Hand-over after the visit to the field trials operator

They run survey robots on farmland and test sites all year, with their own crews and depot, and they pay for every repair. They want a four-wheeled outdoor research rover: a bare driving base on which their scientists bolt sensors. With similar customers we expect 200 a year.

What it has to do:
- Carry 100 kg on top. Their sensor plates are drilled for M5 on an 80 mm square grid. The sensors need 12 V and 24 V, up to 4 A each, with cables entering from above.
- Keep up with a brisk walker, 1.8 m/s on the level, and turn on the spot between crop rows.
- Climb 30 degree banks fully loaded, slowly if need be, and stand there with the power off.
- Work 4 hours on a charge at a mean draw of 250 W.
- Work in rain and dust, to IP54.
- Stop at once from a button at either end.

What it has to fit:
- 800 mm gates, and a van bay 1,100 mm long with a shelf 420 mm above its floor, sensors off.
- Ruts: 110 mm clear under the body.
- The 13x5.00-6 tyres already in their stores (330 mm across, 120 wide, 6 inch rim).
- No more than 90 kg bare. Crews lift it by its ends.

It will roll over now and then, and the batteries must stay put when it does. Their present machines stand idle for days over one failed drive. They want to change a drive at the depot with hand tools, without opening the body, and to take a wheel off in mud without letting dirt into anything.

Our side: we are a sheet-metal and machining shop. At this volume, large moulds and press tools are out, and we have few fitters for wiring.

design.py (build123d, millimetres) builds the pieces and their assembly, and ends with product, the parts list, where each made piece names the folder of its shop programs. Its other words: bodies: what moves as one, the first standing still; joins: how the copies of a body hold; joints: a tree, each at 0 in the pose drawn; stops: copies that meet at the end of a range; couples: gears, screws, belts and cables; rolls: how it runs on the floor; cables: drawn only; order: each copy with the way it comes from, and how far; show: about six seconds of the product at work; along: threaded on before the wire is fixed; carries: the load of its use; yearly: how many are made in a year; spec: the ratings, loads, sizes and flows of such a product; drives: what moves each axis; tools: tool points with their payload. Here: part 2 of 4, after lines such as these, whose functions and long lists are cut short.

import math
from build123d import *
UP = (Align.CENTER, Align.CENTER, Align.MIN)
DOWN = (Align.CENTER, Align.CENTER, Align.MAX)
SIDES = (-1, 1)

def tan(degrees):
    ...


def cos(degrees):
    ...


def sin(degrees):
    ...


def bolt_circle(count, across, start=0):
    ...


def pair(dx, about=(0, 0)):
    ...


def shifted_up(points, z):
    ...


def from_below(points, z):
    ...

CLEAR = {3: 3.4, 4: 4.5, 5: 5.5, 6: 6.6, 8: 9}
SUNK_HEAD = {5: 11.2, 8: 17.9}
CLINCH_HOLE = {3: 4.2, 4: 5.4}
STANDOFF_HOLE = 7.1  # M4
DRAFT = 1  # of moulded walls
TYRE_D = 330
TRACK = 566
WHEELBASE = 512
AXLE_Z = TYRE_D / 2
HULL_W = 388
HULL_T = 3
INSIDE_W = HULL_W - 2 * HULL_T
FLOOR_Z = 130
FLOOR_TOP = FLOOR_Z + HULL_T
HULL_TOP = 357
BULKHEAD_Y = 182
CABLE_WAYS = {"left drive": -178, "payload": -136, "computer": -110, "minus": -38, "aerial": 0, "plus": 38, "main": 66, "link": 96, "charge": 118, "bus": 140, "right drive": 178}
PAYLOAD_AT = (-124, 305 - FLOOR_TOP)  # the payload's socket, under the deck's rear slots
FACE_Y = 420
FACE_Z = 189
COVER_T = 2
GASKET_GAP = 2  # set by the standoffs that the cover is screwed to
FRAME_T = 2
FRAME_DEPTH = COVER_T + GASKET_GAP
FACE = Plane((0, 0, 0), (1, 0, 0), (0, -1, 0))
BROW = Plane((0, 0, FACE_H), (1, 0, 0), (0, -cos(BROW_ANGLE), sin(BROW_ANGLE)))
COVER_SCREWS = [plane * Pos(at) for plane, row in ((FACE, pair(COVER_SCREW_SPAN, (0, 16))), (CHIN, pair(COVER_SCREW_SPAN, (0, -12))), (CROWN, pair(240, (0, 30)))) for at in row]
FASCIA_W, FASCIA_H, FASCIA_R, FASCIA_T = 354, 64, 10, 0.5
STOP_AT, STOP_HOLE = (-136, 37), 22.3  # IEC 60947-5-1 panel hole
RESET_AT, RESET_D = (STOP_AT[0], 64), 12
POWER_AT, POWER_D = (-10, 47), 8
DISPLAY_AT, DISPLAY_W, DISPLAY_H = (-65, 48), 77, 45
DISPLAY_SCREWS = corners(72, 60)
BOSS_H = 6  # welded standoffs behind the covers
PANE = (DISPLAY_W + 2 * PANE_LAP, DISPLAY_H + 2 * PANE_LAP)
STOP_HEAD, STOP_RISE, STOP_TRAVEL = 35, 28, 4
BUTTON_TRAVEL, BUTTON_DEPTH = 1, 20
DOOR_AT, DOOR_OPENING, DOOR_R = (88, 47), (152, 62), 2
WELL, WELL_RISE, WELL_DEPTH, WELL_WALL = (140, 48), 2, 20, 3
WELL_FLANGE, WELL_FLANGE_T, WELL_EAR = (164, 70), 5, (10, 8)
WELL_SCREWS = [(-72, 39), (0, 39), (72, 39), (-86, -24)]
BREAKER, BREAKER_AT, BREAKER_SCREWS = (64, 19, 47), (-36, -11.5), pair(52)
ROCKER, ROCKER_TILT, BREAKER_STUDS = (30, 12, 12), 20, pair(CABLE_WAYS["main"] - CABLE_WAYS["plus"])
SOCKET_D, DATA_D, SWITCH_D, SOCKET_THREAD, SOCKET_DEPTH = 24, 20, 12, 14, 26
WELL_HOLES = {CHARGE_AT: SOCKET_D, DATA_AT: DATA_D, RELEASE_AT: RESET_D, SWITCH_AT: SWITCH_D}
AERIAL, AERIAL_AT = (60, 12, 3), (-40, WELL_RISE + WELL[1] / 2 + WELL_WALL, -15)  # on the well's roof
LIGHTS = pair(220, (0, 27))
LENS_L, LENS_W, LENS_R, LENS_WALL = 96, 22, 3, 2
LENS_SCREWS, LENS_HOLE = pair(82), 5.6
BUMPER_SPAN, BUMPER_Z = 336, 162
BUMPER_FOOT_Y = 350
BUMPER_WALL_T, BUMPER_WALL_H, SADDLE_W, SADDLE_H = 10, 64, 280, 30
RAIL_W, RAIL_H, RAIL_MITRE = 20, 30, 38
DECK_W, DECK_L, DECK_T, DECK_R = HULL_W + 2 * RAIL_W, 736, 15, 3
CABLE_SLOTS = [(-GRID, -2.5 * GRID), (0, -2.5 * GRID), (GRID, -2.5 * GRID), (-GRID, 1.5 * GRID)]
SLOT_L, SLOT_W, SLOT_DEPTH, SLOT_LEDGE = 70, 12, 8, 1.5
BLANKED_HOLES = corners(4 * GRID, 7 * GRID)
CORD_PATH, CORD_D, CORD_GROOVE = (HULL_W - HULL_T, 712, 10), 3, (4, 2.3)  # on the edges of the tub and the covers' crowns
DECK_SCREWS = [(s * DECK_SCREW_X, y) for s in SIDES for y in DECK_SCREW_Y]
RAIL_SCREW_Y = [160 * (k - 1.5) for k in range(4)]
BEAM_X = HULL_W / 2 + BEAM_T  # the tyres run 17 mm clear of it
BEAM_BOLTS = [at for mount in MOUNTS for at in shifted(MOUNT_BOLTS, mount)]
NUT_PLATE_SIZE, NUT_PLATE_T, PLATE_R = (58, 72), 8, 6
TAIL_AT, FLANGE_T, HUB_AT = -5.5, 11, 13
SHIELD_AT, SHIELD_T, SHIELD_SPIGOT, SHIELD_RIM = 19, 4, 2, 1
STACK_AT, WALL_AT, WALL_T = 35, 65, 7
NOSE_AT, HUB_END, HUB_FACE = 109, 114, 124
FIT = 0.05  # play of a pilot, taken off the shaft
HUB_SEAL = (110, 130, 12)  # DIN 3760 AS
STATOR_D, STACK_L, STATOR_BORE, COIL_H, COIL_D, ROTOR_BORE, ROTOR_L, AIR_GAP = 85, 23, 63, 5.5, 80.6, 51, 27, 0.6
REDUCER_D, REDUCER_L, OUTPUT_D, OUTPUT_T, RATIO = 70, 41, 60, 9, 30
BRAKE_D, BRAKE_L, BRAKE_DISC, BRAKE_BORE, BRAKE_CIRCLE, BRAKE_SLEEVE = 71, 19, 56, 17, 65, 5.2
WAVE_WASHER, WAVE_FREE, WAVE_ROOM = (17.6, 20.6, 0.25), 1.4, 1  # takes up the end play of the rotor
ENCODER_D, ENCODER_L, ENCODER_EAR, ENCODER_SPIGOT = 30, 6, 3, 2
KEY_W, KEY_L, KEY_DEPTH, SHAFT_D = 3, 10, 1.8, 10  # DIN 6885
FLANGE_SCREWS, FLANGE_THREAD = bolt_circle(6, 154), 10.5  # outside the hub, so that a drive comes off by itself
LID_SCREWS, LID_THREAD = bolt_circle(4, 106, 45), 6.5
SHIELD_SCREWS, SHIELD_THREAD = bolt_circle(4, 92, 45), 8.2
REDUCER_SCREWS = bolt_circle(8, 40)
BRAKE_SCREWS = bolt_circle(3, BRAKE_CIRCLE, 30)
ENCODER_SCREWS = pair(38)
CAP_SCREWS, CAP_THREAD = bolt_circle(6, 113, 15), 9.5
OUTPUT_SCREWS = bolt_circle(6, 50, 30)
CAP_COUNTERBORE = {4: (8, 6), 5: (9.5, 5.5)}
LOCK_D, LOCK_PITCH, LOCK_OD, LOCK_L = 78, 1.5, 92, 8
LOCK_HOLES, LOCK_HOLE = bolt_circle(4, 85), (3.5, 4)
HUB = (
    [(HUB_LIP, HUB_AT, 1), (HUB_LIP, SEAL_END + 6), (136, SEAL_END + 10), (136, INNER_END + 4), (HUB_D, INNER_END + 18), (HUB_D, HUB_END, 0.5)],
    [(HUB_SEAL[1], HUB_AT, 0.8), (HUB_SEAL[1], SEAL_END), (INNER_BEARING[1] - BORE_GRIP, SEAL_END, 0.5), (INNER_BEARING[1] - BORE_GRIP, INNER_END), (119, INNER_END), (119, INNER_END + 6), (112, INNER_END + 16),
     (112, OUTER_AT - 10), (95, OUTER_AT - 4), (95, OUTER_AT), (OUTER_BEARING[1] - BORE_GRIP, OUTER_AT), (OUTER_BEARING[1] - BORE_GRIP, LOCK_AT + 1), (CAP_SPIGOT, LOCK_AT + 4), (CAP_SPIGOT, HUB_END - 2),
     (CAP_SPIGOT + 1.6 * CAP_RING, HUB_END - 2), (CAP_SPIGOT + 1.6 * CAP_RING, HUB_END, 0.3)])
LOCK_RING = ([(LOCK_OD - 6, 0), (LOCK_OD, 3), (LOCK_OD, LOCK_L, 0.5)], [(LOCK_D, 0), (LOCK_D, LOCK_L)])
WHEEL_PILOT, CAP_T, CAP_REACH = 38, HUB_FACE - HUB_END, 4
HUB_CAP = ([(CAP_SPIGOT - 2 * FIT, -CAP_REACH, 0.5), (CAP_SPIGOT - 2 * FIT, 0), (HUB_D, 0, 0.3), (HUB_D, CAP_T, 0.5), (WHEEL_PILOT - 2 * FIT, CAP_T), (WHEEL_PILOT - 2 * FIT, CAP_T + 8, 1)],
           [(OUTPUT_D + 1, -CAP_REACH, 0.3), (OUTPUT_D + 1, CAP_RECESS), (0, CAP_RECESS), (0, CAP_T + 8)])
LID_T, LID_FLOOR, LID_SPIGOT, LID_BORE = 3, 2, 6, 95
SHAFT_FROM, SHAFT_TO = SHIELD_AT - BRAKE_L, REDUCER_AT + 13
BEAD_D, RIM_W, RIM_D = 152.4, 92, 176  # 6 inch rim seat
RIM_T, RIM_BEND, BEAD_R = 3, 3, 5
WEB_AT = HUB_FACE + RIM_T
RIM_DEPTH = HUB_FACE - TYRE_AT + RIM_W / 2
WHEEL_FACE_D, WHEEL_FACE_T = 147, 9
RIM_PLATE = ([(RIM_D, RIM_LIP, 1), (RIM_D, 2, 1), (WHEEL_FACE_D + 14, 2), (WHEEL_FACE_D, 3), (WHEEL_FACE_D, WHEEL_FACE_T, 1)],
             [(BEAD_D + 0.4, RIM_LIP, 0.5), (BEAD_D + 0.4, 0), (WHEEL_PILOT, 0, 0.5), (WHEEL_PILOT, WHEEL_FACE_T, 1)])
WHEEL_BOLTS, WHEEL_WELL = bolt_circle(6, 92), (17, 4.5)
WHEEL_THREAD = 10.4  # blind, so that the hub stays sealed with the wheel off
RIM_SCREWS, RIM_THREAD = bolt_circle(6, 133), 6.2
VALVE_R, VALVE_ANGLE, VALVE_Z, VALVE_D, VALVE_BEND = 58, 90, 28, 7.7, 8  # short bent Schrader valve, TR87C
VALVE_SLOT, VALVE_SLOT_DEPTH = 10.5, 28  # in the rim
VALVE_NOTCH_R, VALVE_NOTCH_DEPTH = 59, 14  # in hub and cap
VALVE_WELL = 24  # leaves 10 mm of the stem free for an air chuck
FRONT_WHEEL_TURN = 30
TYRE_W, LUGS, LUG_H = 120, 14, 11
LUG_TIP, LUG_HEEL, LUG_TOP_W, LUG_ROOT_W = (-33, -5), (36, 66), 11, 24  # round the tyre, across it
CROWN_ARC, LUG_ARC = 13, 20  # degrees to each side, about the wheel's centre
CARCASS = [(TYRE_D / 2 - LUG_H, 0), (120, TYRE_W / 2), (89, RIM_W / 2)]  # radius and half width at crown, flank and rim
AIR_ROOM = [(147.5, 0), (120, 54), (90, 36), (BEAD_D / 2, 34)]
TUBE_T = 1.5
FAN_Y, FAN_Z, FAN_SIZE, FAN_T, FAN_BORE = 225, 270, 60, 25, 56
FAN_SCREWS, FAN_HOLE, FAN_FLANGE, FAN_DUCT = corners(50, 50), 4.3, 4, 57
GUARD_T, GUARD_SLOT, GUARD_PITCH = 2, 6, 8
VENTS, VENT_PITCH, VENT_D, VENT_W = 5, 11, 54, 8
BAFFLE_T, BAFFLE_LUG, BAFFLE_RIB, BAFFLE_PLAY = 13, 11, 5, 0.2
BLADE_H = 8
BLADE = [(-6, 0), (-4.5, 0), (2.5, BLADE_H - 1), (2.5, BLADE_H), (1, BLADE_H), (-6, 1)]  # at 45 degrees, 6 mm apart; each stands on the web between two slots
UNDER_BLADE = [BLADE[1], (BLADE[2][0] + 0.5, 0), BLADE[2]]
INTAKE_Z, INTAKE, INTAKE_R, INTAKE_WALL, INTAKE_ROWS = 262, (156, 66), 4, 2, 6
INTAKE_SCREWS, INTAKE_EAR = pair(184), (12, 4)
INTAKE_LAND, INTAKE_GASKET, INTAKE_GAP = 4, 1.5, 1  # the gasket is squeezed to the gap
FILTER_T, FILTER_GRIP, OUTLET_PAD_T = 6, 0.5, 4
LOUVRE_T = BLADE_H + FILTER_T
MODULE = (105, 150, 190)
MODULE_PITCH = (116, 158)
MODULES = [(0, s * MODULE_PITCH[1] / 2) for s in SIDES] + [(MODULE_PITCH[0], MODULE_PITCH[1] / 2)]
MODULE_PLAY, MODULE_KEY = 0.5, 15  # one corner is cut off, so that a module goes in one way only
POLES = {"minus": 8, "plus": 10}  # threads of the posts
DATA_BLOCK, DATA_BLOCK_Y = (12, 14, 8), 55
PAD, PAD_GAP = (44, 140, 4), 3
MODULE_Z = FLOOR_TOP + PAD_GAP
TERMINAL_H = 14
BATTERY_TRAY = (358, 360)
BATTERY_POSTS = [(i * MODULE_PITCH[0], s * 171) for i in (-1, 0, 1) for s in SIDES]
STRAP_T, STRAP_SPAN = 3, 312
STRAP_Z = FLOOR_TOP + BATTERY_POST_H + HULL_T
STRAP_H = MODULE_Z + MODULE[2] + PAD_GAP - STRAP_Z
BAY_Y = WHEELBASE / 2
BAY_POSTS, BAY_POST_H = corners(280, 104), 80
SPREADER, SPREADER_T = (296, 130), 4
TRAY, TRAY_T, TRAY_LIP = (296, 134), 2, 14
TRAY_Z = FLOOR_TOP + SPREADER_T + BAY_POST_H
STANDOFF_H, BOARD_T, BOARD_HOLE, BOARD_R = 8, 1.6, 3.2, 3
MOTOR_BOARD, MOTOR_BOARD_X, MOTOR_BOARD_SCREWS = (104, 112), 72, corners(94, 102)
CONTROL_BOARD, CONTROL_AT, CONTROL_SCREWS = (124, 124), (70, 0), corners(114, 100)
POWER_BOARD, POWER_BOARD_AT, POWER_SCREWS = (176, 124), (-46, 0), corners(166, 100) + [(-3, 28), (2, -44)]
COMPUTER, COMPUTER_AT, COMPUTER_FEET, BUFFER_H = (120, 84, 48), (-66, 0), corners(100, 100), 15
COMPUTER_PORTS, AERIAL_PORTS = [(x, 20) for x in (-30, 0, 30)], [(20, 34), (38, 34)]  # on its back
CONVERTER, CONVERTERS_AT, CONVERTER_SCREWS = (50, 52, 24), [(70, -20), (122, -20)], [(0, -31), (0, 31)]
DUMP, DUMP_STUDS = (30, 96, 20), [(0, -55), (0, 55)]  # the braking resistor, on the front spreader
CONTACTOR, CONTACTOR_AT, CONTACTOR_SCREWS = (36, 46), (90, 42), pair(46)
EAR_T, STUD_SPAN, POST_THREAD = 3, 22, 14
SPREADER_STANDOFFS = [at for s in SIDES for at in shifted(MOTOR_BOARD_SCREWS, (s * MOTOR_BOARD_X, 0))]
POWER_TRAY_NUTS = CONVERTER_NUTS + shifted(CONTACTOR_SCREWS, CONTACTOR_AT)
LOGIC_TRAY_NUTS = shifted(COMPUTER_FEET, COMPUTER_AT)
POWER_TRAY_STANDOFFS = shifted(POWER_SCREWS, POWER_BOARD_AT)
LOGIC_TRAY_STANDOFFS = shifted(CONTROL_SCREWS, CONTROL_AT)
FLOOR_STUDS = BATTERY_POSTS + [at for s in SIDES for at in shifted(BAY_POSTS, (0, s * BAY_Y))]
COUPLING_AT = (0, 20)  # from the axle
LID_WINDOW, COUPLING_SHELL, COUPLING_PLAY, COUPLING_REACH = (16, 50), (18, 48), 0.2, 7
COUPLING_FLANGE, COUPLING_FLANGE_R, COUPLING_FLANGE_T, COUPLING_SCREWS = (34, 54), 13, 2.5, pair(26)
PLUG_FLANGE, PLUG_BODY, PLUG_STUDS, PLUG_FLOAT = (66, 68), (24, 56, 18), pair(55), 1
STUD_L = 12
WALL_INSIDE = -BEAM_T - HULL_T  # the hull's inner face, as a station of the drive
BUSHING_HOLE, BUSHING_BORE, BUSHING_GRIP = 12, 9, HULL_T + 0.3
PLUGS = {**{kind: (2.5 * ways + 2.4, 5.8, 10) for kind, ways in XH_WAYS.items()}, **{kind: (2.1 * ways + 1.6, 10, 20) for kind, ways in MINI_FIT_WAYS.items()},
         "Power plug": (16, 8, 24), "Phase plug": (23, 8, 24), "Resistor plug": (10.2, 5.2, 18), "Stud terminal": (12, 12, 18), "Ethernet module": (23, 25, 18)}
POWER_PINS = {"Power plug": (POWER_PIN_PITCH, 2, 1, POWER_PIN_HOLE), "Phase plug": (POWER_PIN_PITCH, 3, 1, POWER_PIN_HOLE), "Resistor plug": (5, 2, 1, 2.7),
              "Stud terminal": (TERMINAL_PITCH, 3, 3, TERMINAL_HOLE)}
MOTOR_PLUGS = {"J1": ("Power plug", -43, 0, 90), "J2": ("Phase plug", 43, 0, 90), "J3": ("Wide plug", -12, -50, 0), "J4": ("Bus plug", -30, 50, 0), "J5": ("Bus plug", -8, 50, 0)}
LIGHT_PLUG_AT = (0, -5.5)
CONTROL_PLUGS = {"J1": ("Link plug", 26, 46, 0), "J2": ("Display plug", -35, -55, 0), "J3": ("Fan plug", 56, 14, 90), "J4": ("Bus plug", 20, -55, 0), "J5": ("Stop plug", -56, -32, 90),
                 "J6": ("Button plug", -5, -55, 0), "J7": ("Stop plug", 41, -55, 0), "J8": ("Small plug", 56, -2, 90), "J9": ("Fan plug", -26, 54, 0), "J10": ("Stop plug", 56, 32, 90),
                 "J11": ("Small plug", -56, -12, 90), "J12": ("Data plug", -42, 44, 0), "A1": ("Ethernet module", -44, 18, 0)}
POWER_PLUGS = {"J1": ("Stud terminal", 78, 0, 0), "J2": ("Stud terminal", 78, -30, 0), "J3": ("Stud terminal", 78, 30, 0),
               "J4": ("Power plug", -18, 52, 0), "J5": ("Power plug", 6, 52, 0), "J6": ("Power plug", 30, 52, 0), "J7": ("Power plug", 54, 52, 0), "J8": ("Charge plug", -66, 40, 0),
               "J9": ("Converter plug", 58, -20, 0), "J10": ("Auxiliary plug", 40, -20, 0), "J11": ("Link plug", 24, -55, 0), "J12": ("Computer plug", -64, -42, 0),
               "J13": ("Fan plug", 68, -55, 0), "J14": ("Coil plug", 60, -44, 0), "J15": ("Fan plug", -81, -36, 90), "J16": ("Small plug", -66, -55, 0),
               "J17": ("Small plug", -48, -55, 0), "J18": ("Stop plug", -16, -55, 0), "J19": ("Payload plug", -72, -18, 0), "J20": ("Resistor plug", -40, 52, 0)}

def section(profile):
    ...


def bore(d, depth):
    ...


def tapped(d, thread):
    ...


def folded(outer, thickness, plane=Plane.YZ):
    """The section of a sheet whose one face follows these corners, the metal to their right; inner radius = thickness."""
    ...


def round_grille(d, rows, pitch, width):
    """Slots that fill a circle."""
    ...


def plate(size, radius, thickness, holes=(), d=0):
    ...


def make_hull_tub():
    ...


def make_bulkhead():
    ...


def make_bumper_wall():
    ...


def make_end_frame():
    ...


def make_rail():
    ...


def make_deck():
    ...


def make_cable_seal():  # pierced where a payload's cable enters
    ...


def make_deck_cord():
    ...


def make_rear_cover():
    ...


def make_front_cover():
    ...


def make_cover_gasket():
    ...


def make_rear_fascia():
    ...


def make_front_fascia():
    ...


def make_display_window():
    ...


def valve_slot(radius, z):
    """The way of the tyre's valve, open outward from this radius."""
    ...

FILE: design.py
def make_hub():
    with BuildPart() as hub:
        revolve(section(HUB), Axis.Z)
        with Locations(shifted_up(CAP_SCREWS, HUB_END)):
            tapped(4, CAP_THREAD)
        extrude(valve_slot(VALVE_NOTCH_R, HUB_END), amount=-VALVE_NOTCH_DEPTH, mode=Mode.SUBTRACT)
    return hub.part


def make_lock_ring():
    with BuildPart() as ring:
        revolve(section(LOCK_RING), Axis.Z)
        with Locations(shifted_up(LOCK_HOLES, LOCK_L)):  # for a face spanner
            bore(*LOCK_HOLE)
    return ring.part


def make_hub_cap():
    with BuildPart() as cap:
        revolve(section(HUB_CAP), Axis.Z)
        with Locations(shifted_up(WHEEL_BOLTS, CAP_T)):
            tapped(8, WHEEL_THREAD)
        for d, screws in ((4, CAP_SCREWS), (5, OUTPUT_SCREWS)):
            with Locations(shifted_up(screws, CAP_T)):
                bore(CLEAR[d], 2 * CAP_T)
                bore(*CAP_COUNTERBORE[d])
        extrude(valve_slot(VALVE_NOTCH_R, CAP_T), amount=-CAP_T, mode=Mode.SUBTRACT)
    return cap.part


def bearing_ring(size, outer):
    """One ring of a sealed ball bearing; the outer one carries the seals."""
    d, od, width = size
    wall = (od - d) / 2 * 0.32
    with BuildPart() as ring:
        with BuildSketch(Plane.XZ) as half:
            with Locations((od / 2 - wall if outer else d / 2, 0)):
                Rectangle(wall, width, align=Align.MIN)
            chamfer(half.vertices().group_by(Axis.X)[-1 if outer else 0], 0.3 if width < 8 else 0.6)
            if outer:
                with Locations((d / 2 + wall + 0.05, 0.3)):
                    Rectangle((od - d) / 2 - 2 * wall, width - 0.6, align=Align.MIN)
        revolve(axis=Axis.Z)
    return ring.part


def make_hub_seal():
    r, room, width = HUB_SEAL[0] / 2, (HUB_SEAL[1] - HUB_SEAL[0]) / 2, HUB_SEAL[2]
    shape = [(0.93, 0), (1, 0.1), (1, 0.9), (0.93, 1), (0.74, 1), (0.72, 0.28), (0.36, 0.28), (0.42, 0.9), (0.28, 0.95), (0, 0.72), (0.24, 0.28), (0, 0.1), (0, 0.04), (0.26, 0)]
    with BuildPart() as seal:
        with BuildSketch(Plane.XZ):
            Polygon(*[(r + a * room, b * width) for a, b in shape], align=None)
        revolve(axis=Axis.Z)
    return seal.part


def make_stator():
    with BuildPart() as stack:
        with BuildSketch():
            Circle(STATOR_D / 2)
            Circle(STATOR_BORE / 2, mode=Mode.SUBTRACT)
            with PolarLocations(STATOR_BORE / 2, 18):
                Rectangle(2.4, 1.2, mode=Mode.SUBTRACT)
        extrude(amount=STACK_L)
        chamfer(stack.edges().filter_by(GeomType.CIRCLE).group_by(SortBy.RADIUS)[-1], 0.3)
    return stack.part


def make_windings():
    outer, inner = COIL_D / 2, STATOR_BORE / 2 + 1.3
    with BuildPart() as coils:
        with BuildSketch(Plane.XZ):
            for z, way in ((0, -1), (STACK_L, 1)):
                Polygon(*[(r, z + way * h) for r, h in ((inner, 0), (outer, 0), (outer, COIL_H - 1.5), (outer - 1.5, COIL_H), (inner + 1.5, COIL_H), (inner, COIL_H - 1.5))][::way], align=None)
        revolve(axis=Axis.Z)
        with BuildSketch(Plane.XY.offset(-COIL_H)):  # board of the Hall sensors
            Circle(outer - 1.5)
            Circle(inner + 1.5, mode=Mode.SUBTRACT)
            Rectangle(COIL_D, COIL_D / 3, align=(Align.MIN, Align.CENTER), mode=Mode.INTERSECT)
        extrude(amount=-2.5)
    return coils.part


def make_rotor():
    with BuildPart() as rotor:
        with BuildSketch():
            Circle(STATOR_BORE / 2 - AIR_GAP)
            Circle(ROTOR_BORE / 2, mode=Mode.SUBTRACT)
            with PolarLocations(STATOR_BORE / 2 - AIR_GAP, 20):
                Rectangle(5, 0.5, mode=Mode.SUBTRACT)
        extrude(amount=ROTOR_L)
        chamfer(rotor.edges().filter_by(GeomType.CIRCLE).group_by(SortBy.RADIUS)[0], 0.3)
    return rotor.part


def keyed_bore():
    with BuildSketch() as hole:
        Circle(SHAFT_D / 2)
        Rectangle(KEY_W + 0.02, SHAFT_D / 2 + 1.4, align=(Align.CENTER, Align.MIN))
    return hole.sketch


def make_reducer_case():
    end = REDUCER_L - 5
    with BuildPart() as case:
        revolve(section(([(REDUCER_D - FIT, 0, 0.5), (REDUCER_D - FIT, end, 0.5)], [(18.4, 0), (18.4, 7), (62, 7), (62, end - 3), (OUTPUT_D + 0.2, end - 3), (OUTPUT_D + 0.2, end)])), Axis.Z)
        with Locations(from_below(REDUCER_SCREWS, 0)):
            bore(5, 7)
    return case.part


def make_reducer_sun():
    with BuildPart() as sun:
        revolve(section(([(18, 0.5), (18, 14), (12, 14), (12, 20.5)], [(0, 0.5), (0, 20.5)])), Axis.Z)
        extrude(keyed_bore(), amount=13.5, mode=Mode.SUBTRACT)
    return sun.part


def make_reducer_carrier():
    flange = REDUCER_L - OUTPUT_T
    with BuildPart() as carrier:
        with Locations(shifted_up(bolt_circle(3, 37), 14.5)):
            Cylinder(12.3, 7, align=UP)
        with Locations((0, 0, 21)):
            Cylinder(27, 2.5, align=UP)
            Cylinder(6, flange - 21, align=UP)
        with Locations(shifted_up(bolt_circle(3, 37, 60), 23.5)):
            Cylinder(12.3, flange - 23.5, align=UP)
        with Locations((0, 0, flange)):
            Cylinder(OUTPUT_D / 2, OUTPUT_T, align=UP)
        chamfer(carrier.edges().group_by(Axis.Z)[-1], 0.5)
        with Locations(shifted_up(OUTPUT_SCREWS, REDUCER_L)):
            bore(5, OUTPUT_T - 1)
    return carrier.part


def make_brake():  # z = 0 is the friction face
    with BuildPart() as brake:
        revolve(section(([(BRAKE_D, -BRAKE_L, 0.5), (BRAKE_D, -7), (BRAKE_D - 2, -7), (BRAKE_D - 2, -4.1)], [(BRAKE_BORE, -BRAKE_L, 0.3), (BRAKE_BORE, -4.1)])), Axis.Z)
        with Locations(BRAKE_SCREWS):
            Cylinder(BRAKE_SLEEVE / 2, 5, align=DOWN)
            bore(CLEAR[3], BRAKE_L)
        with Locations(from_below(ENCODER_SCREWS, -BRAKE_L)):
            bore(3, 7)
    return brake.part


def make_brake_disc():
    with BuildPart() as disc:
        revolve(section(([(16, -13), (16, -4.05), (BRAKE_DISC, -4.05), (BRAKE_DISC, -0.05)], [(0, -13), (0, -0.05)])), Axis.Z)
        extrude(keyed_bore(), amount=-13, mode=Mode.SUBTRACT)
    return disc.part


def make_wave_washer():  # three waves, at its free height
    inside, outside, thickness = WAVE_WASHER
    with BuildPart() as washer:
        rims = [Edge.make_spline([Vector(d / 2 * cos(a), d / 2 * sin(a), (WAVE_FREE - thickness) / 2 * cos(3 * a) - thickness / 2) for a in range(0, 360, 15)], periodic=True) for d in (inside, outside)]
        extrude(Face.make_surface_from_curves(*rims), amount=thickness, dir=(0, 0, 1))
    return washer.part


def make_encoder():
    with BuildPart() as encoder:
        Cylinder(ENCODER_D / 2, ENCODER_L, align=DOWN)
        with BuildSketch():
            SlotCenterToCenter(2 * ENCODER_SCREWS[1][0], 8)
        extrude(amount=-ENCODER_EAR)
        with Locations((0, 0, ENCODER_SPIGOT)):  # centres it in the brake
            Cylinder((BRAKE_BORE - FIT) / 2, ENCODER_SPIGOT, align=DOWN)
            bore(SHAFT_D + 2, ENCODER_SPIGOT + 1)
        with Locations(ENCODER_SCREWS):
            bore(CLEAR[3], ENCODER_EAR)
    return encoder.part


def make_key():
    with BuildPart() as key:
        with BuildSketch():
            SlotOverall(KEY_L, KEY_W)
        extrude(amount=KEY_W)
    return key.part


# ---------------------------------------------------------------- wheels

def make_rim_cup():  # z = 0 is the face on the hub
    r = BEAD_D / 2
    with BuildPart() as cup:
        with BuildSketch(Plane.XZ):
            with BuildLine():
                outer = FilletPolyline((WHEEL_PILOT / 2 + 0.2, RIM_T), (r, RIM_T), (r, -RIM_DEPTH), (RIM_D / 2, -RIM_DEPTH), radius=[RIM_BEND + RIM_T, BEAD_R])
                inner = FilletPolyline((WHEEL_PILOT / 2 + 0.2, 0), (r - RIM_T, 0), (r - RIM_T, -RIM_DEPTH - RIM_T), (RIM_D / 2, -RIM_DEPTH - RIM_T), radius=[RIM_BEND, BEAD_R + RIM_T])
                Line(outer @ 0, inner @ 0)
                Line(outer @ 1, inner @ 1)
            make_face()
        revolve(axis=Axis.Z)
        for d, screws in ((8, WHEEL_BOLTS), (4, RIM_SCREWS)):
            with Locations(shifted_up(screws, RIM_T)):
                bore(CLEAR[d], RIM_T)
        extrude(valve_slot(VALVE_R, RIM_T), amount=-VALVE_SLOT_DEPTH, mode=Mode.SUBTRACT)
    return cup.part


def make_rim_plate():
    with BuildPart() as face:
        revolve(section(RIM_PLATE), Axis.Z)
        with Locations(shifted_up(WHEEL_BOLTS, WHEEL_FACE_T)):
            bore(CLEAR[8], WHEEL_FACE_T)
            bore(*WHEEL_WELL)
        with Locations(Rot(0, 0, VALVE_ANGLE) * Pos(VALVE_R, 0, WHEEL_FACE_T)):
            bore(VALVE_WELL, WHEEL_FACE_T)
        with Locations(from_below(RIM_SCREWS, 0)):
            tapped(4, RIM_THREAD)
    return face.part


def round_section(points):
    """A tyre's section: tangent arcs from the crown through shoulder and flank to the rim, then straight; and their mirror image."""
    (crown, flank, rim), foot = points[:3], points[3:]
    shoulder = (crown[0] * cos(CROWN_ARC), crown[0] * sin(CROWN_ARC))
    flipped = lambda part: [(r, -z) for r, z in part]
    with BuildSketch(Plane.XZ) as half:
        with BuildLine():
            tread = ThreePointArc(*flipped([shoulder]), crown, shoulder)
            for part, way in (([shoulder, flank, rim], tread % 1), (flipped([shoulder, flank, rim]), -(tread % 0))):
                round_off = TangentArc(part[:2], tangent=way)
                TangentArc(part[1:], tangent=round_off % 1)
            Polyline(rim, *foot, *flipped([*foot[::-1], rim]))
        make_face()
    return half.sketch


def tyre_lug(side):
    crown, half = TYRE_D / 2, TYRE_W / 2 - 1
    tip, heel = Vector(LUG_TIP[0], side * LUG_TIP[1]), Vector(LUG_HEEL[0], side * LUG_HEEL[1])
    slant = math.degrees(math.atan2(heel.Y - tip.Y, heel.X - tip.X))
    with BuildPart() as lug:
        for r, width in ((crown - 45, LUG_ROOT_W), (crown + 1, LUG_TOP_W)):
            with BuildSketch(Plane.YZ.offset(r)):
                with Locations((tip + heel) / 2):
                    Rectangle((heel - tip).length + width - LUG_TOP_W, width, rotation=slant)
        loft()
        with BuildSketch(Plane.XZ.rotated((0, 0, -45))):
            with BuildLine():
                top = CenterArc((0, 0), crown, -LUG_ARC, 2 * LUG_ARC)
                Polyline(top @ 1, (crown - 16, half), (crown - 38, half - 1), (crown - 38, 1 - half), (crown - 16, -half), top @ 0)
            make_face()
        revolve(axis=Axis.Z, revolution_arc=90, mode=Mode.INTERSECT)
    return lug.part


def make_tyre():
    r = BEAD_D / 2
    lugs = [tyre_lug(side) for side in SIDES]
    with BuildPart() as tyre:
        revolve(round_section([*CARCASS, (r + BEAD_R, RIM_W / 2), (r, RIM_W / 2 - BEAD_R)]), Axis.Z)
        for lug, start in zip(lugs, (180 / LUGS, 0)):
            add([lug.rotate(Axis.Z, start + k * 360 / LUGS, transform=True) for k in range(LUGS)])
        revolve(round_section([*AIR_ROOM, (r - 2, AIR_ROOM[-1][1])]), Axis.Z, mode=Mode.SUBTRACT)
    return tyre.part


def make_inner_tube():
    air = [(r - TUBE_T * (r - 112) / 36, z * (1 - TUBE_T / 50)) for r, z in AIR_ROOM]
    with BuildPart() as tube:
        revolve(round_section(AIR_ROOM), Axis.Z)
        with BuildLine(Plane.XZ.rotated((0, 0, VALVE_ANGLE))) as stem:
            FilletPolyline((BEAD_D / 2 + 1, VALVE_Z), (VALVE_R, VALVE_Z), (VALVE_R, TYRE_W / 2), radius=VALVE_BEND)
        with BuildSketch(Plane(stem.wire() @ 0, z_dir=stem.wire() % 0)):
            Circle(VALVE_D / 2)
        sweep(path=stem.wire())
        revolve(round_section(air), Axis.Z, mode=Mode.SUBTRACT)
    return tube.part


# ---------------------------------------------------------------- trays, boards and cooling

def module_outline(play, radius):
    with BuildSketch() as outline:
        Rectangle(MODULE[0] + 2 * play, MODULE[1] + 2 * play)
        chamfer(outline.vertices().sort_by(Axis((0, 0, 0), (1, 1, 0)))[-1], MODULE_KEY)
        fillet(outline.vertices(), radius)
    return outline.sketch


def make_battery_tray():
    opening = module_outline(MODULE_PLAY, 4)
    with BuildPart() as tray:
        with BuildSketch():
            RectangleRounded(*BATTERY_TRAY, PLATE_R)
            with GridLocations(*MODULE_PITCH, 3, 2):  # six modules make 120 Ah
                add(opening, mode=Mode.SUBTRACT)
            with Locations(BATTERY_POSTS):
                Circle(CLEAR[5] / 2, mode=Mode.SUBTRACT)
        extrude(amount=HULL_T)
    return tray.part


def make_battery_strap():
    leg, toe = STRAP_SPAN / 2, BATTERY_TRAY[1] / 2
    with BuildPart() as strap:
        extrude(folded([(toe, 0), (leg, 0), (leg, STRAP_H), (-leg, STRAP_H), (-leg, 0), (-toe, 0)], STRAP_T), amount=PAD[0] / 2, both=True)
        with Locations([(x, y, STRAP_T) for x, y in BATTERY_POSTS if x == 0]):
            bore(CLEAR[5], STRAP_T)
    return strap.part


def make_battery_pad():
    return plate(PAD[:2], 3, PAD[2])


def make_heat_spreader():
    with BuildPart() as spreader:
        add(plate(SPREADER, PLATE_R, SPREADER_T, BAY_POSTS, CLEAR[5]))
        with Locations(shifted_up(SPREADER_STANDOFFS, SPREADER_T)):
            bore(CLINCH_HOLE[3], SPREADER_T)
        with Locations(shifted_up(DUMP_STUDS, SPREADER_T)):
            bore(4, SPREADER_T)
    return spreader.part


def tray(nuts, standoffs):
    half, low = TRAY[1] / 2, TRAY_T - TRAY_LIP
    with BuildPart() as part:
        extrude(folded([(-half, low), (-half, TRAY_T), (half, TRAY_T), (half, low)], TRAY_T), amount=TRAY[0] / 2, both=True)
        for d, holes in ((CLEAR[5], BAY_POSTS), (CLINCH_HOLE[4], nuts), (CLINCH_HOLE[3], standoffs)):
            with Locations(shifted_up(holes, TRAY_T)):
                bore(d, TRAY_T)
    return part.part


def make_logic_tray():
    return tray(LOGIC_TRAY_NUTS, LOGIC_TRAY_STANDOFFS)


def make_power_tray():
    return tray(POWER_TRAY_NUTS, POWER_TRAY_STANDOFFS)


def bare_board(size, screws, plugs):
    with BuildPart() as board:
        add(plate(size, BOARD_R, BOARD_T, screws, BOARD_HOLE))
        for kind, x, y, angle in plugs.values():
            if kind in POWER_PINS:
                pitch, columns, rows, hole = POWER_PINS[kind]
                with Locations(Pos(x, y, BOARD_T) * Rot(0, 0, angle)):
                    with GridLocations(pitch, pitch, columns, rows):
                        bore(hole, BOARD_T)
    return board.part


def make_motor_board():
    return bare_board(MOTOR_BOARD, MOTOR_BOARD_SCREWS, MOTOR_PLUGS)


def make_control_board():
    return bare_board(CONTROL_BOARD, CONTROL_SCREWS, CONTROL_PLUGS)


def make_power_board():
    return bare_board(POWER_BOARD, POWER_SCREWS, POWER_PLUGS)


def make_light_board():
    return plate((LENS_L, LENS_W), BOARD_R, BOARD_T, LENS_SCREWS, BOARD_HOLE)


def blades(shape, rows, length):  # they rise toward the inside of the hull, and so shed spray
    with BuildPart() as row:
        with BuildSketch(Plane.YZ):
            with GridLocations(VENT_PITCH, 0, rows, 1):
                Polygon(*shape, align=None)
        extrude(amount=length / 2, both=True)
    return row.part


def baffle_blades(shape):
    with BuildPart() as row:
        add(blades(shape, VENTS, FAN_SIZE))
        Cylinder(FAN_BORE / 2 + 1, BLADE_H, align=UP, mode=Mode.INTERSECT)
    return row.part


def make_fan_baffle():
    with BuildPart() as pocket_ends:  # under the blades the wall's draft runs the other way
        add(baffle_blades(UNDER_BLADE))
        with BuildSketch():
            Circle(FAN_BORE / 2 - 0.2)
        extrude(amount=BLADE_H, taper=DRAFT, mode=Mode.SUBTRACT)
    with BuildPart() as baffle:
        with BuildSketch():
            Circle(FAN_SCREWS[-1][0] + BAFFLE_LUG / 2)
            with Locations(FAN_SCREWS):
                Circle(BAFFLE_LUG / 2)
            for at in FAN_SCREWS[:2]:
                SlotCenterPoint((0, 0), at, BAFFLE_RIB)
            with Locations(FAN_SCREWS):
                Circle((STANDOFF_HOLE + BAFFLE_PLAY) / 2, mode=Mode.SUBTRACT)
        extrude(amount=BAFFLE_T, taper=DRAFT)
        with BuildSketch():
            Circle(FAN_BORE / 2)
        extrude(amount=BAFFLE_T, taper=-DRAFT, mode=Mode.SUBTRACT)
        add([baffle_blades(BLADE), pocket_ends.part])
    return baffle.part

def make_fan_guard():  # keeps cables and fingers out of the fan
    with BuildPart() as guard:
        add(plate((FAN_SIZE, FAN_SIZE), 4, GUARD_T, FAN_SCREWS, CLEAR[4]))
        extrude(round_grille(FAN_DUCT, 7, GUARD_PITCH, GUARD_SLOT), amount=GUARD_T, mode=Mode.SUBTRACT)
    return guard.part


def round_intake(margin):
    with BuildSketch() as outline:
        RectangleRounded(INTAKE[0] + 2 * margin, INTAKE[1] + 2 * margin, INTAKE_R + margin)
    return outline.sketch


def make_intake_louvre():  # z = 0 is its outer face; it comes off with two screws, and the filter with it
    with BuildPart() as louvre:
        extrude(round_intake(INTAKE_WALL), amount=LOUVRE_T)
        with BuildSketch(Plane.XY.offset(LOUVRE_T - INTAKE_EAR[1])):
            add(round_intake(INTAKE_WALL + INTAKE_LAND))
            SlotCenterPoint((0, 0), INTAKE_SCREWS[1], INTAKE_EAR[0])
        extrude(amount=INTAKE_EAR[1] - INTAKE_GAP)
        with Locations(shifted_up(INTAKE_SCREWS, LOUVRE_T)):
            Cylinder(INTAKE_EAR[0] / 2, INTAKE_GAP, align=DOWN)
            bore(CLEAR[4], INTAKE_EAR[1])
        extrude(round_intake(0), amount=LOUVRE_T, mode=Mode.SUBTRACT)
        add(blades(BLADE, INTAKE_ROWS, INTAKE[0] + INTAKE_WALL))
        Box(INTAKE_WALL, INTAKE[1] + INTAKE_WALL, BLADE_H, align=UP)
    return louvre.part


def make_intake_gasket():
    with BuildPart() as gasket:
        extrude(round_intake(INTAKE_WALL + INTAKE_LAND), amount=INTAKE_GASKET)
        extrude(round_intake(INTAKE_WALL), amount=INTAKE_GASKET, mode=Mode.SUBTRACT)
    return gasket.part


def make_filter_pad():
    return plate([side + 2 * FILTER_GRIP for side in INTAKE], INTAKE_R + FILTER_GRIP, FILTER_T)


def make_outlet_pad():  # keeps spray and dust out while the fan stands; the filtered air blows it clean
    with BuildPart() as pad:
        Cylinder(FAN_BORE / 2 + FILTER_GRIP, OUTLET_PAD_T, align=UP)
    return pad.part


# ---------------------------------------------------------------- bought electrical parts

def make_fan_frame():  # the air leaves toward -z
    with BuildPart() as frame:
        with Locations((0, 0, 0), (0, 0, FAN_T - FAN_FLANGE)):
            add(plate((FAN_SIZE, FAN_SIZE), 4, FAN_FLANGE, FAN_SCREWS, FAN_HOLE))
        Cylinder(FAN_SIZE / 2 - 0.2, FAN_T, align=UP)
        with Locations(shifted_up(FAN_SCREWS, FAN_T)):
            Cylinder(FAN_HOLE, FAN_T, align=DOWN)
            bore(FAN_HOLE, FAN_T)
        Cylinder(FAN_DUCT / 2, FAN_T, align=UP, mode=Mode.SUBTRACT)
        Cylinder(15.5, 3, align=UP)
        with PolarLocations(21.5, 3, -90):
            Box(15, 3.8, 3, align=UP)
    return frame.part


def make_fan_rotor():
    with BuildPart() as rotor:
        with Locations((0, 0, 3)):
            Cylinder(15.5, FAN_T - 3.5, align=UP)
        with PolarLocations(20.5, 7):
            with Locations(Location((0, 0, 14), (55, 0, 0))):
                Box(12.4, 20, 1)
    return rotor.part


def make_stop_body():
    with BuildPart() as body:
        revolve(section(([(22, -13), (22, 0), (29.5, 0), (29.5, 9, 1.2)], [(0, -13), (0, 3), (18.3, 3), (18.3, 9)])), Axis.Z)
    return body.part


def make_stop_head():
    with BuildPart() as head:
        with Locations((0, 0, STOP_RISE)):
            Cylinder(STOP_HEAD / 2, 13, align=DOWN)
        fillet(head.edges().group_by(Axis.Z)[-1], 5)
        fillet(head.edges().group_by(Axis.Z)[0], 1.5)
        with Locations((0, 0, 3 + STOP_TRAVEL)):
            Cylinder(9, 10, align=UP)
        with BuildSketch(Plane.XY.offset(STOP_RISE)):  # the release arrows and the pip that shows its state
            Circle(4)
            for angle in (55, 175, 295):
                SlotArc(CenterArc((0, 0), 10.5, angle, 70), 2)
        extrude(amount=-0.6, mode=Mode.SUBTRACT)
    return head.part


def make_stop_contacts():
    with BuildPart() as contacts:
        with Locations((0, 0, -13)):
            Box(29.5, 29.5, 6, align=DOWN)
            with Locations(pair(10)):
                Box(9.7, 36, 34, align=DOWN)
    return contacts.part


def panel_nut(d, flats, height):  # z = 0 bears on the panel's back
    with BuildPart() as nut:
        with BuildSketch():
            RegularPolygon(flats / 2, 6, major_radius=False)
            Circle(d / 2, mode=Mode.SUBTRACT)
        extrude(amount=-height)
    return nut.part


def button_body(d):
    with BuildPart() as body:
        revolve(section(([(d - 2, -BUTTON_DEPTH), (d - 2, -12), (d, -12), (d, 0), (d + 2, 0), (d + 2, 1.5, 0.7)], [(0, -BUTTON_DEPTH), (0, -1 - BUTTON_TRAVEL), (d - 2.4, -1 - BUTTON_TRAVEL), (d - 2.4, 1.5)])), Axis.Z)
    return body.part


def button_cap(d):
    with BuildPart() as cap:
        revolve(section(([(d - 2.5, -1), (d - 2.5, 1.8, 0.3)], [(0, -1), (0, 1.8)])), Axis.Z)
    return cap.part


def panel_body(d, flange, rise):  # z = 0 bears on the panel's face
    with BuildPart() as body:
        revolve(section(([(d - 4, -SOCKET_DEPTH), (d - 4, -SOCKET_THREAD), (d, -SOCKET_THREAD), (d, 0), (flange, 0), (flange, rise, 1)], [(0, -SOCKET_DEPTH), (0, rise)])), Axis.Z)
    return body.part


def power_socket(poles):  # its contacts are sleeves deep in the insert
    with BuildPart() as socket:
        add(panel_body(SOCKET_D, 32, 3))
        with Locations(shifted_up(bolt_circle(poles, 11, 90), 3)):
            bore(3.5, SOCKET_THREAD)
    return socket.part


def make_data_socket():
    with BuildPart() as socket:
        add(panel_body(DATA_D, 24, 6))
        with Locations((0, 0, 6)):
            Box(12, 9, SOCKET_THREAD, align=DOWN, mode=Mode.SUBTRACT)
    return socket.part


def make_drive_socket():
    with BuildPart() as socket:
        add(plate(COUPLING_FLANGE, COUPLING_FLANGE_R, COUPLING_FLANGE_T, COUPLING_SCREWS, CLEAR[3]).moved(Pos(0, 0, -COUPLING_FLANGE_T)))
        with BuildSketch():
            SlotOverall(*COUPLING_SHELL[::-1], rotation=90)
        extrude(amount=WALL_INSIDE - COUPLING_REACH - TAIL_AT + LID_T)
        chamfer(socket.edges().group_by(Axis.Z)[0], 1)
        with BuildSketch():
            SlotOverall(*[side - 2 * FIT for side in LID_WINDOW[::-1]], rotation=90)
        extrude(amount=LID_FLOOR)
        with BuildSketch(Plane.XY.offset(LID_FLOOR)):  # solder cups, beside the encoder
            with Locations((0, LID_WINDOW[1] / 4)):
                SlotOverall(LID_WINDOW[1] / 2 - 1, LID_WINDOW[0] - 4, rotation=90)
        extrude(amount=ENCODER_L - 1)
    return socket.part


def make_drive_plug():  # z = 0 is the hull's inner face; it floats on its studs until the nuts are tight
    with BuildPart() as plug:
        add(plate(PLUG_FLANGE, PLATE_R, EAR_T, PLUG_STUDS, 4 + PLUG_FLOAT))
        add(plate(PLUG_BODY[:2], PLATE_R, PLUG_BODY[2]))
        with BuildSketch():
            SlotOverall(*[side + COUPLING_PLAY for side in COUPLING_SHELL[::-1]], rotation=90)
        extrude(amount=COUPLING_REACH + COUPLING_PLAY, mode=Mode.SUBTRACT)
    return plug.part


def make_display():  # z = 0 is the board's face toward the cover
    with BuildPart() as display:
        add(plate((86, 68), 2, BOARD_T, DISPLAY_SCREWS, BOARD_HOLE).moved(Pos(0, 0, -BOARD_T)))
        Box(PANE[0] + 3, PANE[1] + 3, BOSS_H - 0.5, align=UP)
        with Locations((0, 0, -BOARD_T)):
            Box(*PLUGS["Display plug"], align=DOWN)
    return display.part


def make_battery():
    with BuildPart() as module:
        extrude(module_outline(0, 6), amount=MODULE[2])
        chamfer(module.faces().sort_by(Axis.Z)[-1].edges(), 2)
        for pole, d in POLES.items():
            with Locations((CABLE_WAYS[pole], 0, MODULE[2])):
                Cylinder(9, TERMINAL_H - 5, align=UP)
                Cylinder(d / 2, TERMINAL_H + 4, align=UP)
        with Locations([(CABLE_WAYS["minus"], s * DATA_BLOCK_Y, MODULE[2]) for s in SIDES]):
            Box(*DATA_BLOCK, align=UP)
    return module.part


def make_computer():
    with BuildPart() as computer:
        add(plate((COMPUTER[0], COMPUTER_FEET[-1][1] * 2 + 16), 4, EAR_T, COMPUTER_FEET, CLEAR[4]))
        Box(*COMPUTER, align=UP)
        with Locations((0, 0, COMPUTER[2])):
            with GridLocations(0, 8, 1, 10):
                Box(COMPUTER[0], 5, 10, align=DOWN, mode=Mode.SUBTRACT)
        with Locations([(x, -COMPUTER[1] / 2, z) for x, z in COMPUTER_PORTS]):
            Box(16, 12, 13)
        with Locations([Location((x, -COMPUTER[1] / 2, z), (90, 0, 0)) for x, z in AERIAL_PORTS]):
            Cylinder(3.2, 10, align=UP)
    return computer.part


def eared(size, screws):
    with BuildPart() as part:
        Box(*size, align=UP)
        fillet(part.edges().filter_by(Axis.Z), 3)
        with BuildSketch():
            SlotCenterPoint((0, 0), screws[1], 10)
            with Locations(screws):
                Circle(CLEAR[4] / 2, mode=Mode.SUBTRACT)
        extrude(amount=EAR_T)
    return part.part


def make_converter():
    with BuildPart() as converter:
        add(eared(CONVERTER, CONVERTER_SCREWS))
        with Locations(shifted_up([(x, 0) for x in (-19, -12, 12, 19)], CONVERTER[2])):
            Box(4, CONVERTER[1], 8, align=DOWN, mode=Mode.SUBTRACT)
    return converter.part


def make_breaker():  # z = 0 bears on the panel's back
    with BuildPart() as breaker:
        Box(*BREAKER, align=DOWN)
        add(plate((ROCKER[0] + 8, ROCKER[1] + 4), 1, WELL_WALL))
        with Locations((0, 0, WELL_WALL)):
            Box(ROCKER[0] + 5, ROCKER[1] + 0.2, ROCKER[2], align=DOWN, mode=Mode.SUBTRACT)
        with Locations(BREAKER_SCREWS):
            bore(3, 7)
        with Locations(shifted_up(BREAKER_STUDS, -BREAKER[2])):
            Cylinder(5, 12, align=DOWN)
    return breaker.part


def make_breaker_rocker():  # about its pivot
    half = ROCKER[0] / 2
    with BuildPart() as rocker:
        with BuildSketch(Plane.XZ):
            Polygon((-half, 0), (0, -half * tan(ROCKER_TILT)), (half, 0), (half, ROCKER[2] - 4), (0, 5), (-half, ROCKER[2] - 4), align=None)
        extrude(amount=ROCKER[1] / 2, both=True)
    return rocker.part


def make_braking_resistor():
    return eared(DUMP, DUMP_STUDS)


def make_contactor():
    with BuildPart() as contactor:
        add(eared((20, 20, EAR_T), CONTACTOR_SCREWS))
        Cylinder(CONTACTOR[0] / 2, CONTACTOR[1], align=UP)
        with Locations(shifted_up(pair(STUD_SPAN), CONTACTOR[1])):
            Cylinder(5, 10, align=UP)
    return contactor.part


def mated_plug(kind):  # the board's socket with its keyed plug in it
    length, width, height = PLUGS[kind]
    with BuildPart() as plug:
        with BuildSketch() as shell:
            Rectangle(length, width)
            chamfer(shell.vertices().group_by(Axis.X)[-1], min(width / 4, 2))
        extrude(amount=0.65 * height)
        if kind == "Stud terminal":
            Cylinder(4.5, height, align=UP)
        else:
            Box(length - 3, width - 1.6, height, align=UP)
    return plug.part


def make_buffer():
    with BuildPart() as buffer:
        revolve(section(([(4, -8, 0.5), (4, 0), (15, 0), (15, BUFFER_H)], [(0, -8), (0, BUFFER_H - 6), (4, BUFFER_H - 6), (4, BUFFER_H)])), Axis.Z)
    return buffer.part


def make_bushing():  # z = 0 is the panel's face
    with BuildPart() as bushing:
        revolve(section(([(BUSHING_HOLE - 1, -HULL_T - 3), (BUSHING_HOLE + 0.8, -BUSHING_GRIP), (BUSHING_HOLE, -BUSHING_GRIP), (BUSHING_HOLE, 0), (BUSHING_HOLE + 3, 0), (BUSHING_HOLE + 3, 1.5, 0.5)],
                         [(BUSHING_BORE, -HULL_T - 3), (BUSHING_BORE, 1.5, 0.5)])), Axis.Z)
        with PolarLocations(BUSHING_HOLE / 2, 4):
            Box(4, 1, HULL_T + 3, align=DOWN, mode=Mode.SUBTRACT)
        with Locations((0, -BUSHING_HOLE / 2, 0)):  # it opens here to go round its cable
            Box(1, 6, 6, mode=Mode.SUBTRACT)
    return bushing.part


# ---------------------------------------------------------------- standard parts

def screw(standard, d, length):
    head, high, socket = {
        "ISO4762": {3: (5.5, 3, 2.5), 4: (7, 4, 3), 5: (8.5, 5, 4), 6: (10, 6, 5), 8: (13, 8, 6)},
        "ISO7380": {3: (5.7, 1.65, 2), 4: (7.6, 2.2, 2.5), 5: (9.5, 2.75, 3), 8: (14, 4.4, 5)},
        "ISO10642": {5: (SUNK_HEAD[5], 0, 3), 8: (SUNK_HEAD[8], 0, 5)}}[standard][d]
    with BuildPart() as part:
        with BuildSketch(Plane.XZ):
            with BuildLine():
                shank = [(0, high), (0, -length), (0.4 * d, -length), (d / 2, 0.1 * d - length)]
                if standard == "ISO10642":
                    Polyline(*shank, (d / 2, (d - head) / 2), (head / 2, 0), close=True)
                elif standard == "ISO7380":
                    Polyline((0.2 * head, high), *shank, (d / 2, 0), (head / 2, 0), (head / 2, 0.15 * high))
                    RadiusArc((head / 2, 0.15 * high), (0.2 * head, high), -0.55 * head)
                else:
                    Polyline(*shank, (d / 2, 0), (head / 2, 0), (head / 2, 0.9 * high), (head / 2 - 0.1 * high, high), close=True)
            make_face()
        revolve(axis=Axis.Z)
        with BuildSketch(Plane.XY.offset(high)):
            RegularPolygon(socket / 2, 6, major_radius=False)
        extrude(amount=-0.55 * (high or d * 0.7), mode=Mode.SUBTRACT)
    return part.part


def pin(d, length, inside=0):
    with BuildPart() as part:
        revolve(section(([(d, 0), (d, length, 0 if inside else 0.08 * d)], [(inside, 0), (inside, length)])), Axis.Z)
    return part.part


def make_lock_nut():  # ISO 10511 M4
    with BuildPart() as nut:
        with BuildSketch():
            RegularPolygon(3.5, 6, major_radius=False)
        extrude(amount=3.5)
        Cylinder(3.3, 5, align=UP)
        Cylinder(2, 5, align=UP, mode=Mode.SUBTRACT)
    return nut.part


def clinch_nut(d):
    body, height = {3: (6.3, 1.5), 4: (7.9, 2)}[d]
    with BuildPart() as nut:
        revolve(section(([(CLINCH_HOLE[d], -0.9), (CLINCH_HOLE[d], 0), (body, 0), (body, height)], [(d, -0.9), (d, height)])), Axis.Z)
    return nut.part


def post(length):
    with BuildPart() as part:
        with BuildSketch():
            RegularPolygon(4, 6, major_radius=False)
        extrude(amount=length)
        with Locations((0, 0, length), *from_below([(0, 0)], 0)):
            bore(5, POST_THREAD)
    return part.part


def o_ring(inside, cord):
    with BuildPart() as ring:
        Torus((inside + cord) / 2, cord / 2)
    return ring.part


# ---------------------------------------------------------------- places

FLIP = Rot(180, 0, 0)
CORNERS = {"rear left": (-1, -1), "rear right": (1, -1), "front left": (-1, 1), "front right": (1, 1)}


def sideways(side, x, y, z):
    """z points out of that side of the robot, y up."""
    return Location(Plane((side * x, y, z), (0, side, 0), (side, 0, 0)))


def on(frames, points=((0, 0),), z=0, turn=Location()):
    return [frame * Pos(x, y, z) * turn for frame in frames for x, y in points]


TURNS = [Rot(0, 0, 0), Rot(0, 0, 180)]  # rear, front
ENDS = [turn * Pos(0, -FACE_Y, FACE_Z) for turn in TURNS]
FACES = [end * Location(FACE) for end in ENDS]
LAMPS = on([end * Location(BROW) for end in ENDS], LIGHTS, -COVER_T)
SCREWED = [end * at for end in ENDS for at in COVER_SCREWS]
DISPLAY, RADIO = on(FACES, [DISPLAY_AT], -COVER_T)
STOPS = on(FACES, [STOP_AT], FASCIA_T)
RESET, POWER = on(FACES[:1], [RESET_AT, POWER_AT], FASCIA_T)
SERVICE = FACES[0] * Pos(DOOR_AT)
CHARGE, DATA, RELEASE, SWITCH = on([SERVICE], WELL_HOLES, -WELL_DEPTH)
BEHIND_WELL = Pos(0, 0, -WELL_WALL)
BREAKER_PLACE = SERVICE * Pos(*BREAKER_AT, -WELL_DEPTH) * BEHIND_WELL
AERIALS = [SERVICE * Pos(AERIAL_AT) * Rot(-90, 0, 0), RADIO * FLIP]
BEHIND_PANEL = Pos(0, 0, -FASCIA_T - COVER_T)
UPRIGHT = Rot(90, 0, 0)
BULKHEADS = [Pos(0, y, FLOOR_TOP) * UPRIGHT for y in (-BULKHEAD_Y, BULKHEAD_Y + HULL_T)]
BULKHEAD_WAYS = [(k, x) for k, unused in enumerate(("payload", "plus")) for name, x in CABLE_WAYS.items() if name != unused]
PAYLOAD = BULKHEADS[0] * Pos(*PAYLOAD_AT, HULL_T)
BUMPER_FEET = on([turn * Pos(0, -BUMPER_FOOT_Y, BUMPER_Z) * UPRIGHT for turn in TURNS], pair(BUMPER_SPAN))
DECK = Pos(0, 0, HULL_TOP)
BEAMS = [sideways(s, BEAM_X, 0, AXLE_Z) for s in SIDES]
DRIVES = [sideways(s, BEAM_X, e * WHEELBASE / 2, AXLE_Z) for s, e in CORNERS.values()]
WHEELS = [drive * Rot(0, 0, FRONT_WHEEL_TURN * (e > 0)) for drive, (s, e) in zip(DRIVES, CORNERS.values())]
TYRES = [sideways(1, s * TRACK / 2, e * WHEELBASE / 2, AXLE_Z) for s, e in CORNERS.values()]
COUPLINGS = on(DRIVES, [COUPLING_AT], TAIL_AT - LID_T)
DRIVE_PLUGS = on(DRIVES, [COUPLING_AT], WALL_INSIDE, FLIP)
VENT_PLACES = [sideways(-s, -INSIDE_W / 2, e * FAN_Y, FAN_Z) for s, e in CORNERS.values()]
FANS = on(VENT_PLACES, z=BAFFLE_T)
INTAKES = [sideways(-s, -HULL_W / 2 - LOUVRE_T, 0, INTAKE_Z) for s in SIDES]
BAYS = [Pos(0, e * BAY_Y, FLOOR_TOP) for e in SIDES]
LOGIC_TRAY, POWER_TRAY = TRAYS = [Pos(0, e * BAY_Y, TRAY_Z) for e in SIDES]
MOTOR_BOARDS = [Pos(s * MOTOR_BOARD_X, e * BAY_Y, FLOOR_TOP + STANDOFF_H) * Rot(0, 0, 90 - 90 * s) for s, e in CORNERS.values()]
CONTROL_PLACE = LOGIC_TRAY * Pos(*CONTROL_AT, STANDOFF_H)
POWER_PLACE = POWER_TRAY * Pos(*POWER_BOARD_AT, STANDOFF_H)
COMPUTER_PLACE = LOGIC_TRAY * Pos(*COMPUTER_AT, TRAY_T + BUFFER_H)
CONVERTERS = on([POWER_TRAY], CONVERTERS_AT, TRAY_T)
CONTACTOR_PLACE = POWER_TRAY * Pos(*CONTACTOR_AT, TRAY_T)
DUMP_PLACE = BAYS[1] * Pos(0, 0, SPREADER_T)
BATTERIES = on([Location()], MODULES, MODULE_Z)
LIGHT_BOARDS = on(LAMPS, z=-BOSS_H - BOARD_T)

# Every plug as (board, reference): kind and place
SOCKETS = {(f"Light board-{k + 1}", "J1"): ("Small plug", board * Pos(LIGHT_PLUG_AT) * FLIP) for k, board in enumerate(LIGHT_BOARDS)}
for board, place, plugs in [*[(f"Motor board-{k + 1}", place, MOTOR_PLUGS) for k, place in enumerate(MOTOR_BOARDS)], ("Control board-1", CONTROL_PLACE, CONTROL_PLUGS), ("Power board-1", POWER_PLACE, POWER_PLUGS)]:
    SOCKETS |= {(board, ref): (kind, place * Pos(x, y, BOARD_T) * Rot(0, 0, angle)) for ref, (kind, x, y, angle) in plugs.items()}

# Screws: standard, diameter, length and places. They and the lock rings go in with medium thread-locker, which also seals tapped through holes
SCREWS = {
    "Cover screw": ("ISO7380", 4, 6, SCREWED),
    "Bumper bolt": ("ISO4762", 8, 30, on(BUMPER_FEET, z=-BUMPER_WALL_T, turn=FLIP)),
    "Light screw": ("ISO7380", 3, 6, on(LIGHT_BOARDS, LENS_SCREWS, turn=FLIP)),
    "Display screw": ("ISO7380", 3, 6, on([DISPLAY], DISPLAY_SCREWS, -BOSS_H - BOARD_T, FLIP)),
    "Well screw": ("ISO7380", 3, 6, on([SERVICE], WELL_SCREWS, -COVER_T - WELL_EAR[1], FLIP)),
    "Breaker screw": ("ISO7380", 3, 8, on([BREAKER_PLACE], BREAKER_SCREWS, WELL_WALL)),
    "Rail screw": ("ISO4762", 6, 16, [sideways(-s, -INSIDE_W / 2, y, HULL_TOP - RAIL_H / 2) for s in SIDES for y in RAIL_SCREW_Y]),
    "Deck screw": ("ISO10642", 5, 25, on([DECK], DECK_SCREWS, DECK_T - 0.1)),
    "Blanking screw": ("ISO7380", 5, 8, on([DECK], BLANKED_HOLES, DECK_T)),
    "Fan screw": ("ISO7380", 4, 35, on(FANS, FAN_SCREWS, FAN_T + GUARD_T)),
    "Louvre screw": ("ISO7380", 4, 10, on(INTAKES, INTAKE_SCREWS, LOUVRE_T - INTAKE_EAR[1], FLIP)),
    "Beam bolt": ("ISO10642", 8, 25, on(BEAMS, BEAM_BOLTS, -0.1)),
    "Flange screw": ("ISO4762", 6, 20, on(DRIVES, FLANGE_SCREWS, FLANGE_T)),
    "Reducer screw": ("ISO4762", 5, 12, on(DRIVES, REDUCER_SCREWS, WALL_AT, FLIP)),
    "Shield screw": ("ISO4762", 4, 12, on(DRIVES, SHIELD_SCREWS, SHIELD_AT - SHIELD_RIM, FLIP)),
    "Brake screw": ("ISO4762", 3, 25, on(DRIVES, BRAKE_SCREWS, SHAFT_FROM, FLIP)),
    "Encoder screw": ("ISO4762", 3, 8, on(DRIVES, ENCODER_SCREWS, SHAFT_FROM - ENCODER_EAR, FLIP)),
    "Lid screw": ("ISO7380", 3, 8, on(DRIVES, LID_SCREWS, TAIL_AT - LID_T, FLIP)),
    "Socket screw": ("ISO7380", 3, 6, on(COUPLINGS, COUPLING_SCREWS, -COUPLING_FLANGE_T, FLIP)),
    "Cap screw": ("ISO4762", 4, 12, on(WHEELS, CAP_SCREWS, HUB_FACE - CAP_COUNTERBORE[4][1])),
    "Output screw": ("ISO4762", 5, 12, on(WHEELS, OUTPUT_SCREWS, HUB_FACE - CAP_COUNTERBORE[5][1])),
    "Rim screw": ("ISO4762", 4, 8, on(WHEELS, RIM_SCREWS, HUB_FACE, FLIP)),
    "Wheel bolt": ("ISO7380", 8, 16, on(WHEELS, WHEEL_BOLTS, WEB_AT + WHEEL_FACE_T - WHEEL_WELL[1])),
    "Board screw": ("ISO7380", 3, 6, on(MOTOR_BOARDS, MOTOR_BOARD_SCREWS, BOARD_T) + on([CONTROL_PLACE], CONTROL_SCREWS, BOARD_T) + on([POWER_PLACE], POWER_SCREWS, BOARD_T)),
    "Computer screw": ("ISO4762", 4, 8, on([COMPUTER_PLACE], COMPUTER_FEET, EAR_T)),
    "Gear screw": ("ISO4762", 4, 8, on([POWER_TRAY], POWER_TRAY_NUTS, TRAY_T + EAR_T)),
    "Tray screw": ("ISO4762", 5, 12, on(TRAYS, BAY_POSTS, TRAY_T) + on([Location()], [at for at in BATTERY_POSTS if at[0] < 0], STRAP_Z)),
    "Strap screw": ("ISO4762", 5, 16, on([Location()], [at for at in BATTERY_POSTS if at[0] >= 0], STRAP_Z + STRAP_T)),
}


def placed(part, places):
    return [place * part for place in places]


def screws(name):
    return placed(screw(*SCREWS[name][:3]), SCREWS[name][3])


def plugs(kind):
    return placed(mated_plug(kind), [place for name, place in SOCKETS.values() if name == kind])


if __name__ == "__main__":
    assembly = Compound(children=[
        Pos(0, 0, FLOOR_Z) * make_hull_tub(),  # Hull tub-1
        *placed(make_bulkhead(), BULKHEADS),  # Bulkhead
        *placed(make_bumper_wall(), [turn * Pos(0, BUMPER_WALL_T - BUMPER_FOOT_Y, FLOOR_TOP) * UPRIGHT for turn in TURNS]),  # Bumper wall
        *placed(make_end_frame(), ENDS),  # End frame
        *placed(pin(STANDOFF_HOLE, FRAME_T + GASKET_GAP, 4), on(SCREWED, z=-FRAME_DEPTH - FRAME_T)),  # Frame standoff
        *placed(pin(5, 15), on([Location()], FLOOR_STUDS, FLOOR_Z)),  # Floor stud
        *placed(pin(4, STUD_L), on(DRIVE_PLUGS, PLUG_STUDS, -HULL_T) + on(BAYS[1:], DUMP_STUDS)),  # Short stud
        *placed(pin(STANDOFF_HOLE, HULL_T + BAFFLE_T, 4), on(VENT_PLACES, FAN_SCREWS, -HULL_T)),  # Fan standoff
        *placed(clinch_nut(4), on(INTAKES, INTAKE_SCREWS, LOUVRE_T + HULL_T)),  # Louvre nut
        *placed(make_rail(), [turn * Pos(HULL_W / 2, 0, HULL_TOP - RAIL_H / 2) for turn in TURNS[::-1]]),  # Rail
        *screws("Rail screw"),  # Rail screw
        DECK * make_deck(),  # Deck-1
        DECK * Pos(0, 0, CORD_GROOVE[1] - CORD_D / 2) * make_deck_cord(),  # Deck cord-1
        *placed(make_cable_seal(), on([DECK], CABLE_SLOTS, DECK_T - SLOT_DEPTH)),  # Cable seal
        *screws("Deck screw"),  # Deck screw
        *screws("Blanking screw"),  # Blanking screw

        ENDS[0] * make_rear_cover(),  # Rear cover-1
        ENDS[1] * make_front_cover(),  # Front cover-1
        *placed(make_cover_gasket(), ENDS),  # Cover gasket
        *screws("Cover screw"),  # Cover screw
        FACES[0] * make_rear_fascia(),  # Rear fascia-1
        FACES[1] * make_front_fascia(),  # Front fascia-1
        *placed(pin(5, BOSS_H, 3), on(LAMPS, LENS_SCREWS, -BOSS_H) + on([DISPLAY], DISPLAY_SCREWS, -BOSS_H) + on([SERVICE], WELL_SCREWS, -COVER_T - BOSS_H)),  # Cover boss
        DISPLAY * make_display_window(),  # Display window-1
        RADIO * make_display_window(),  # Radio window-1
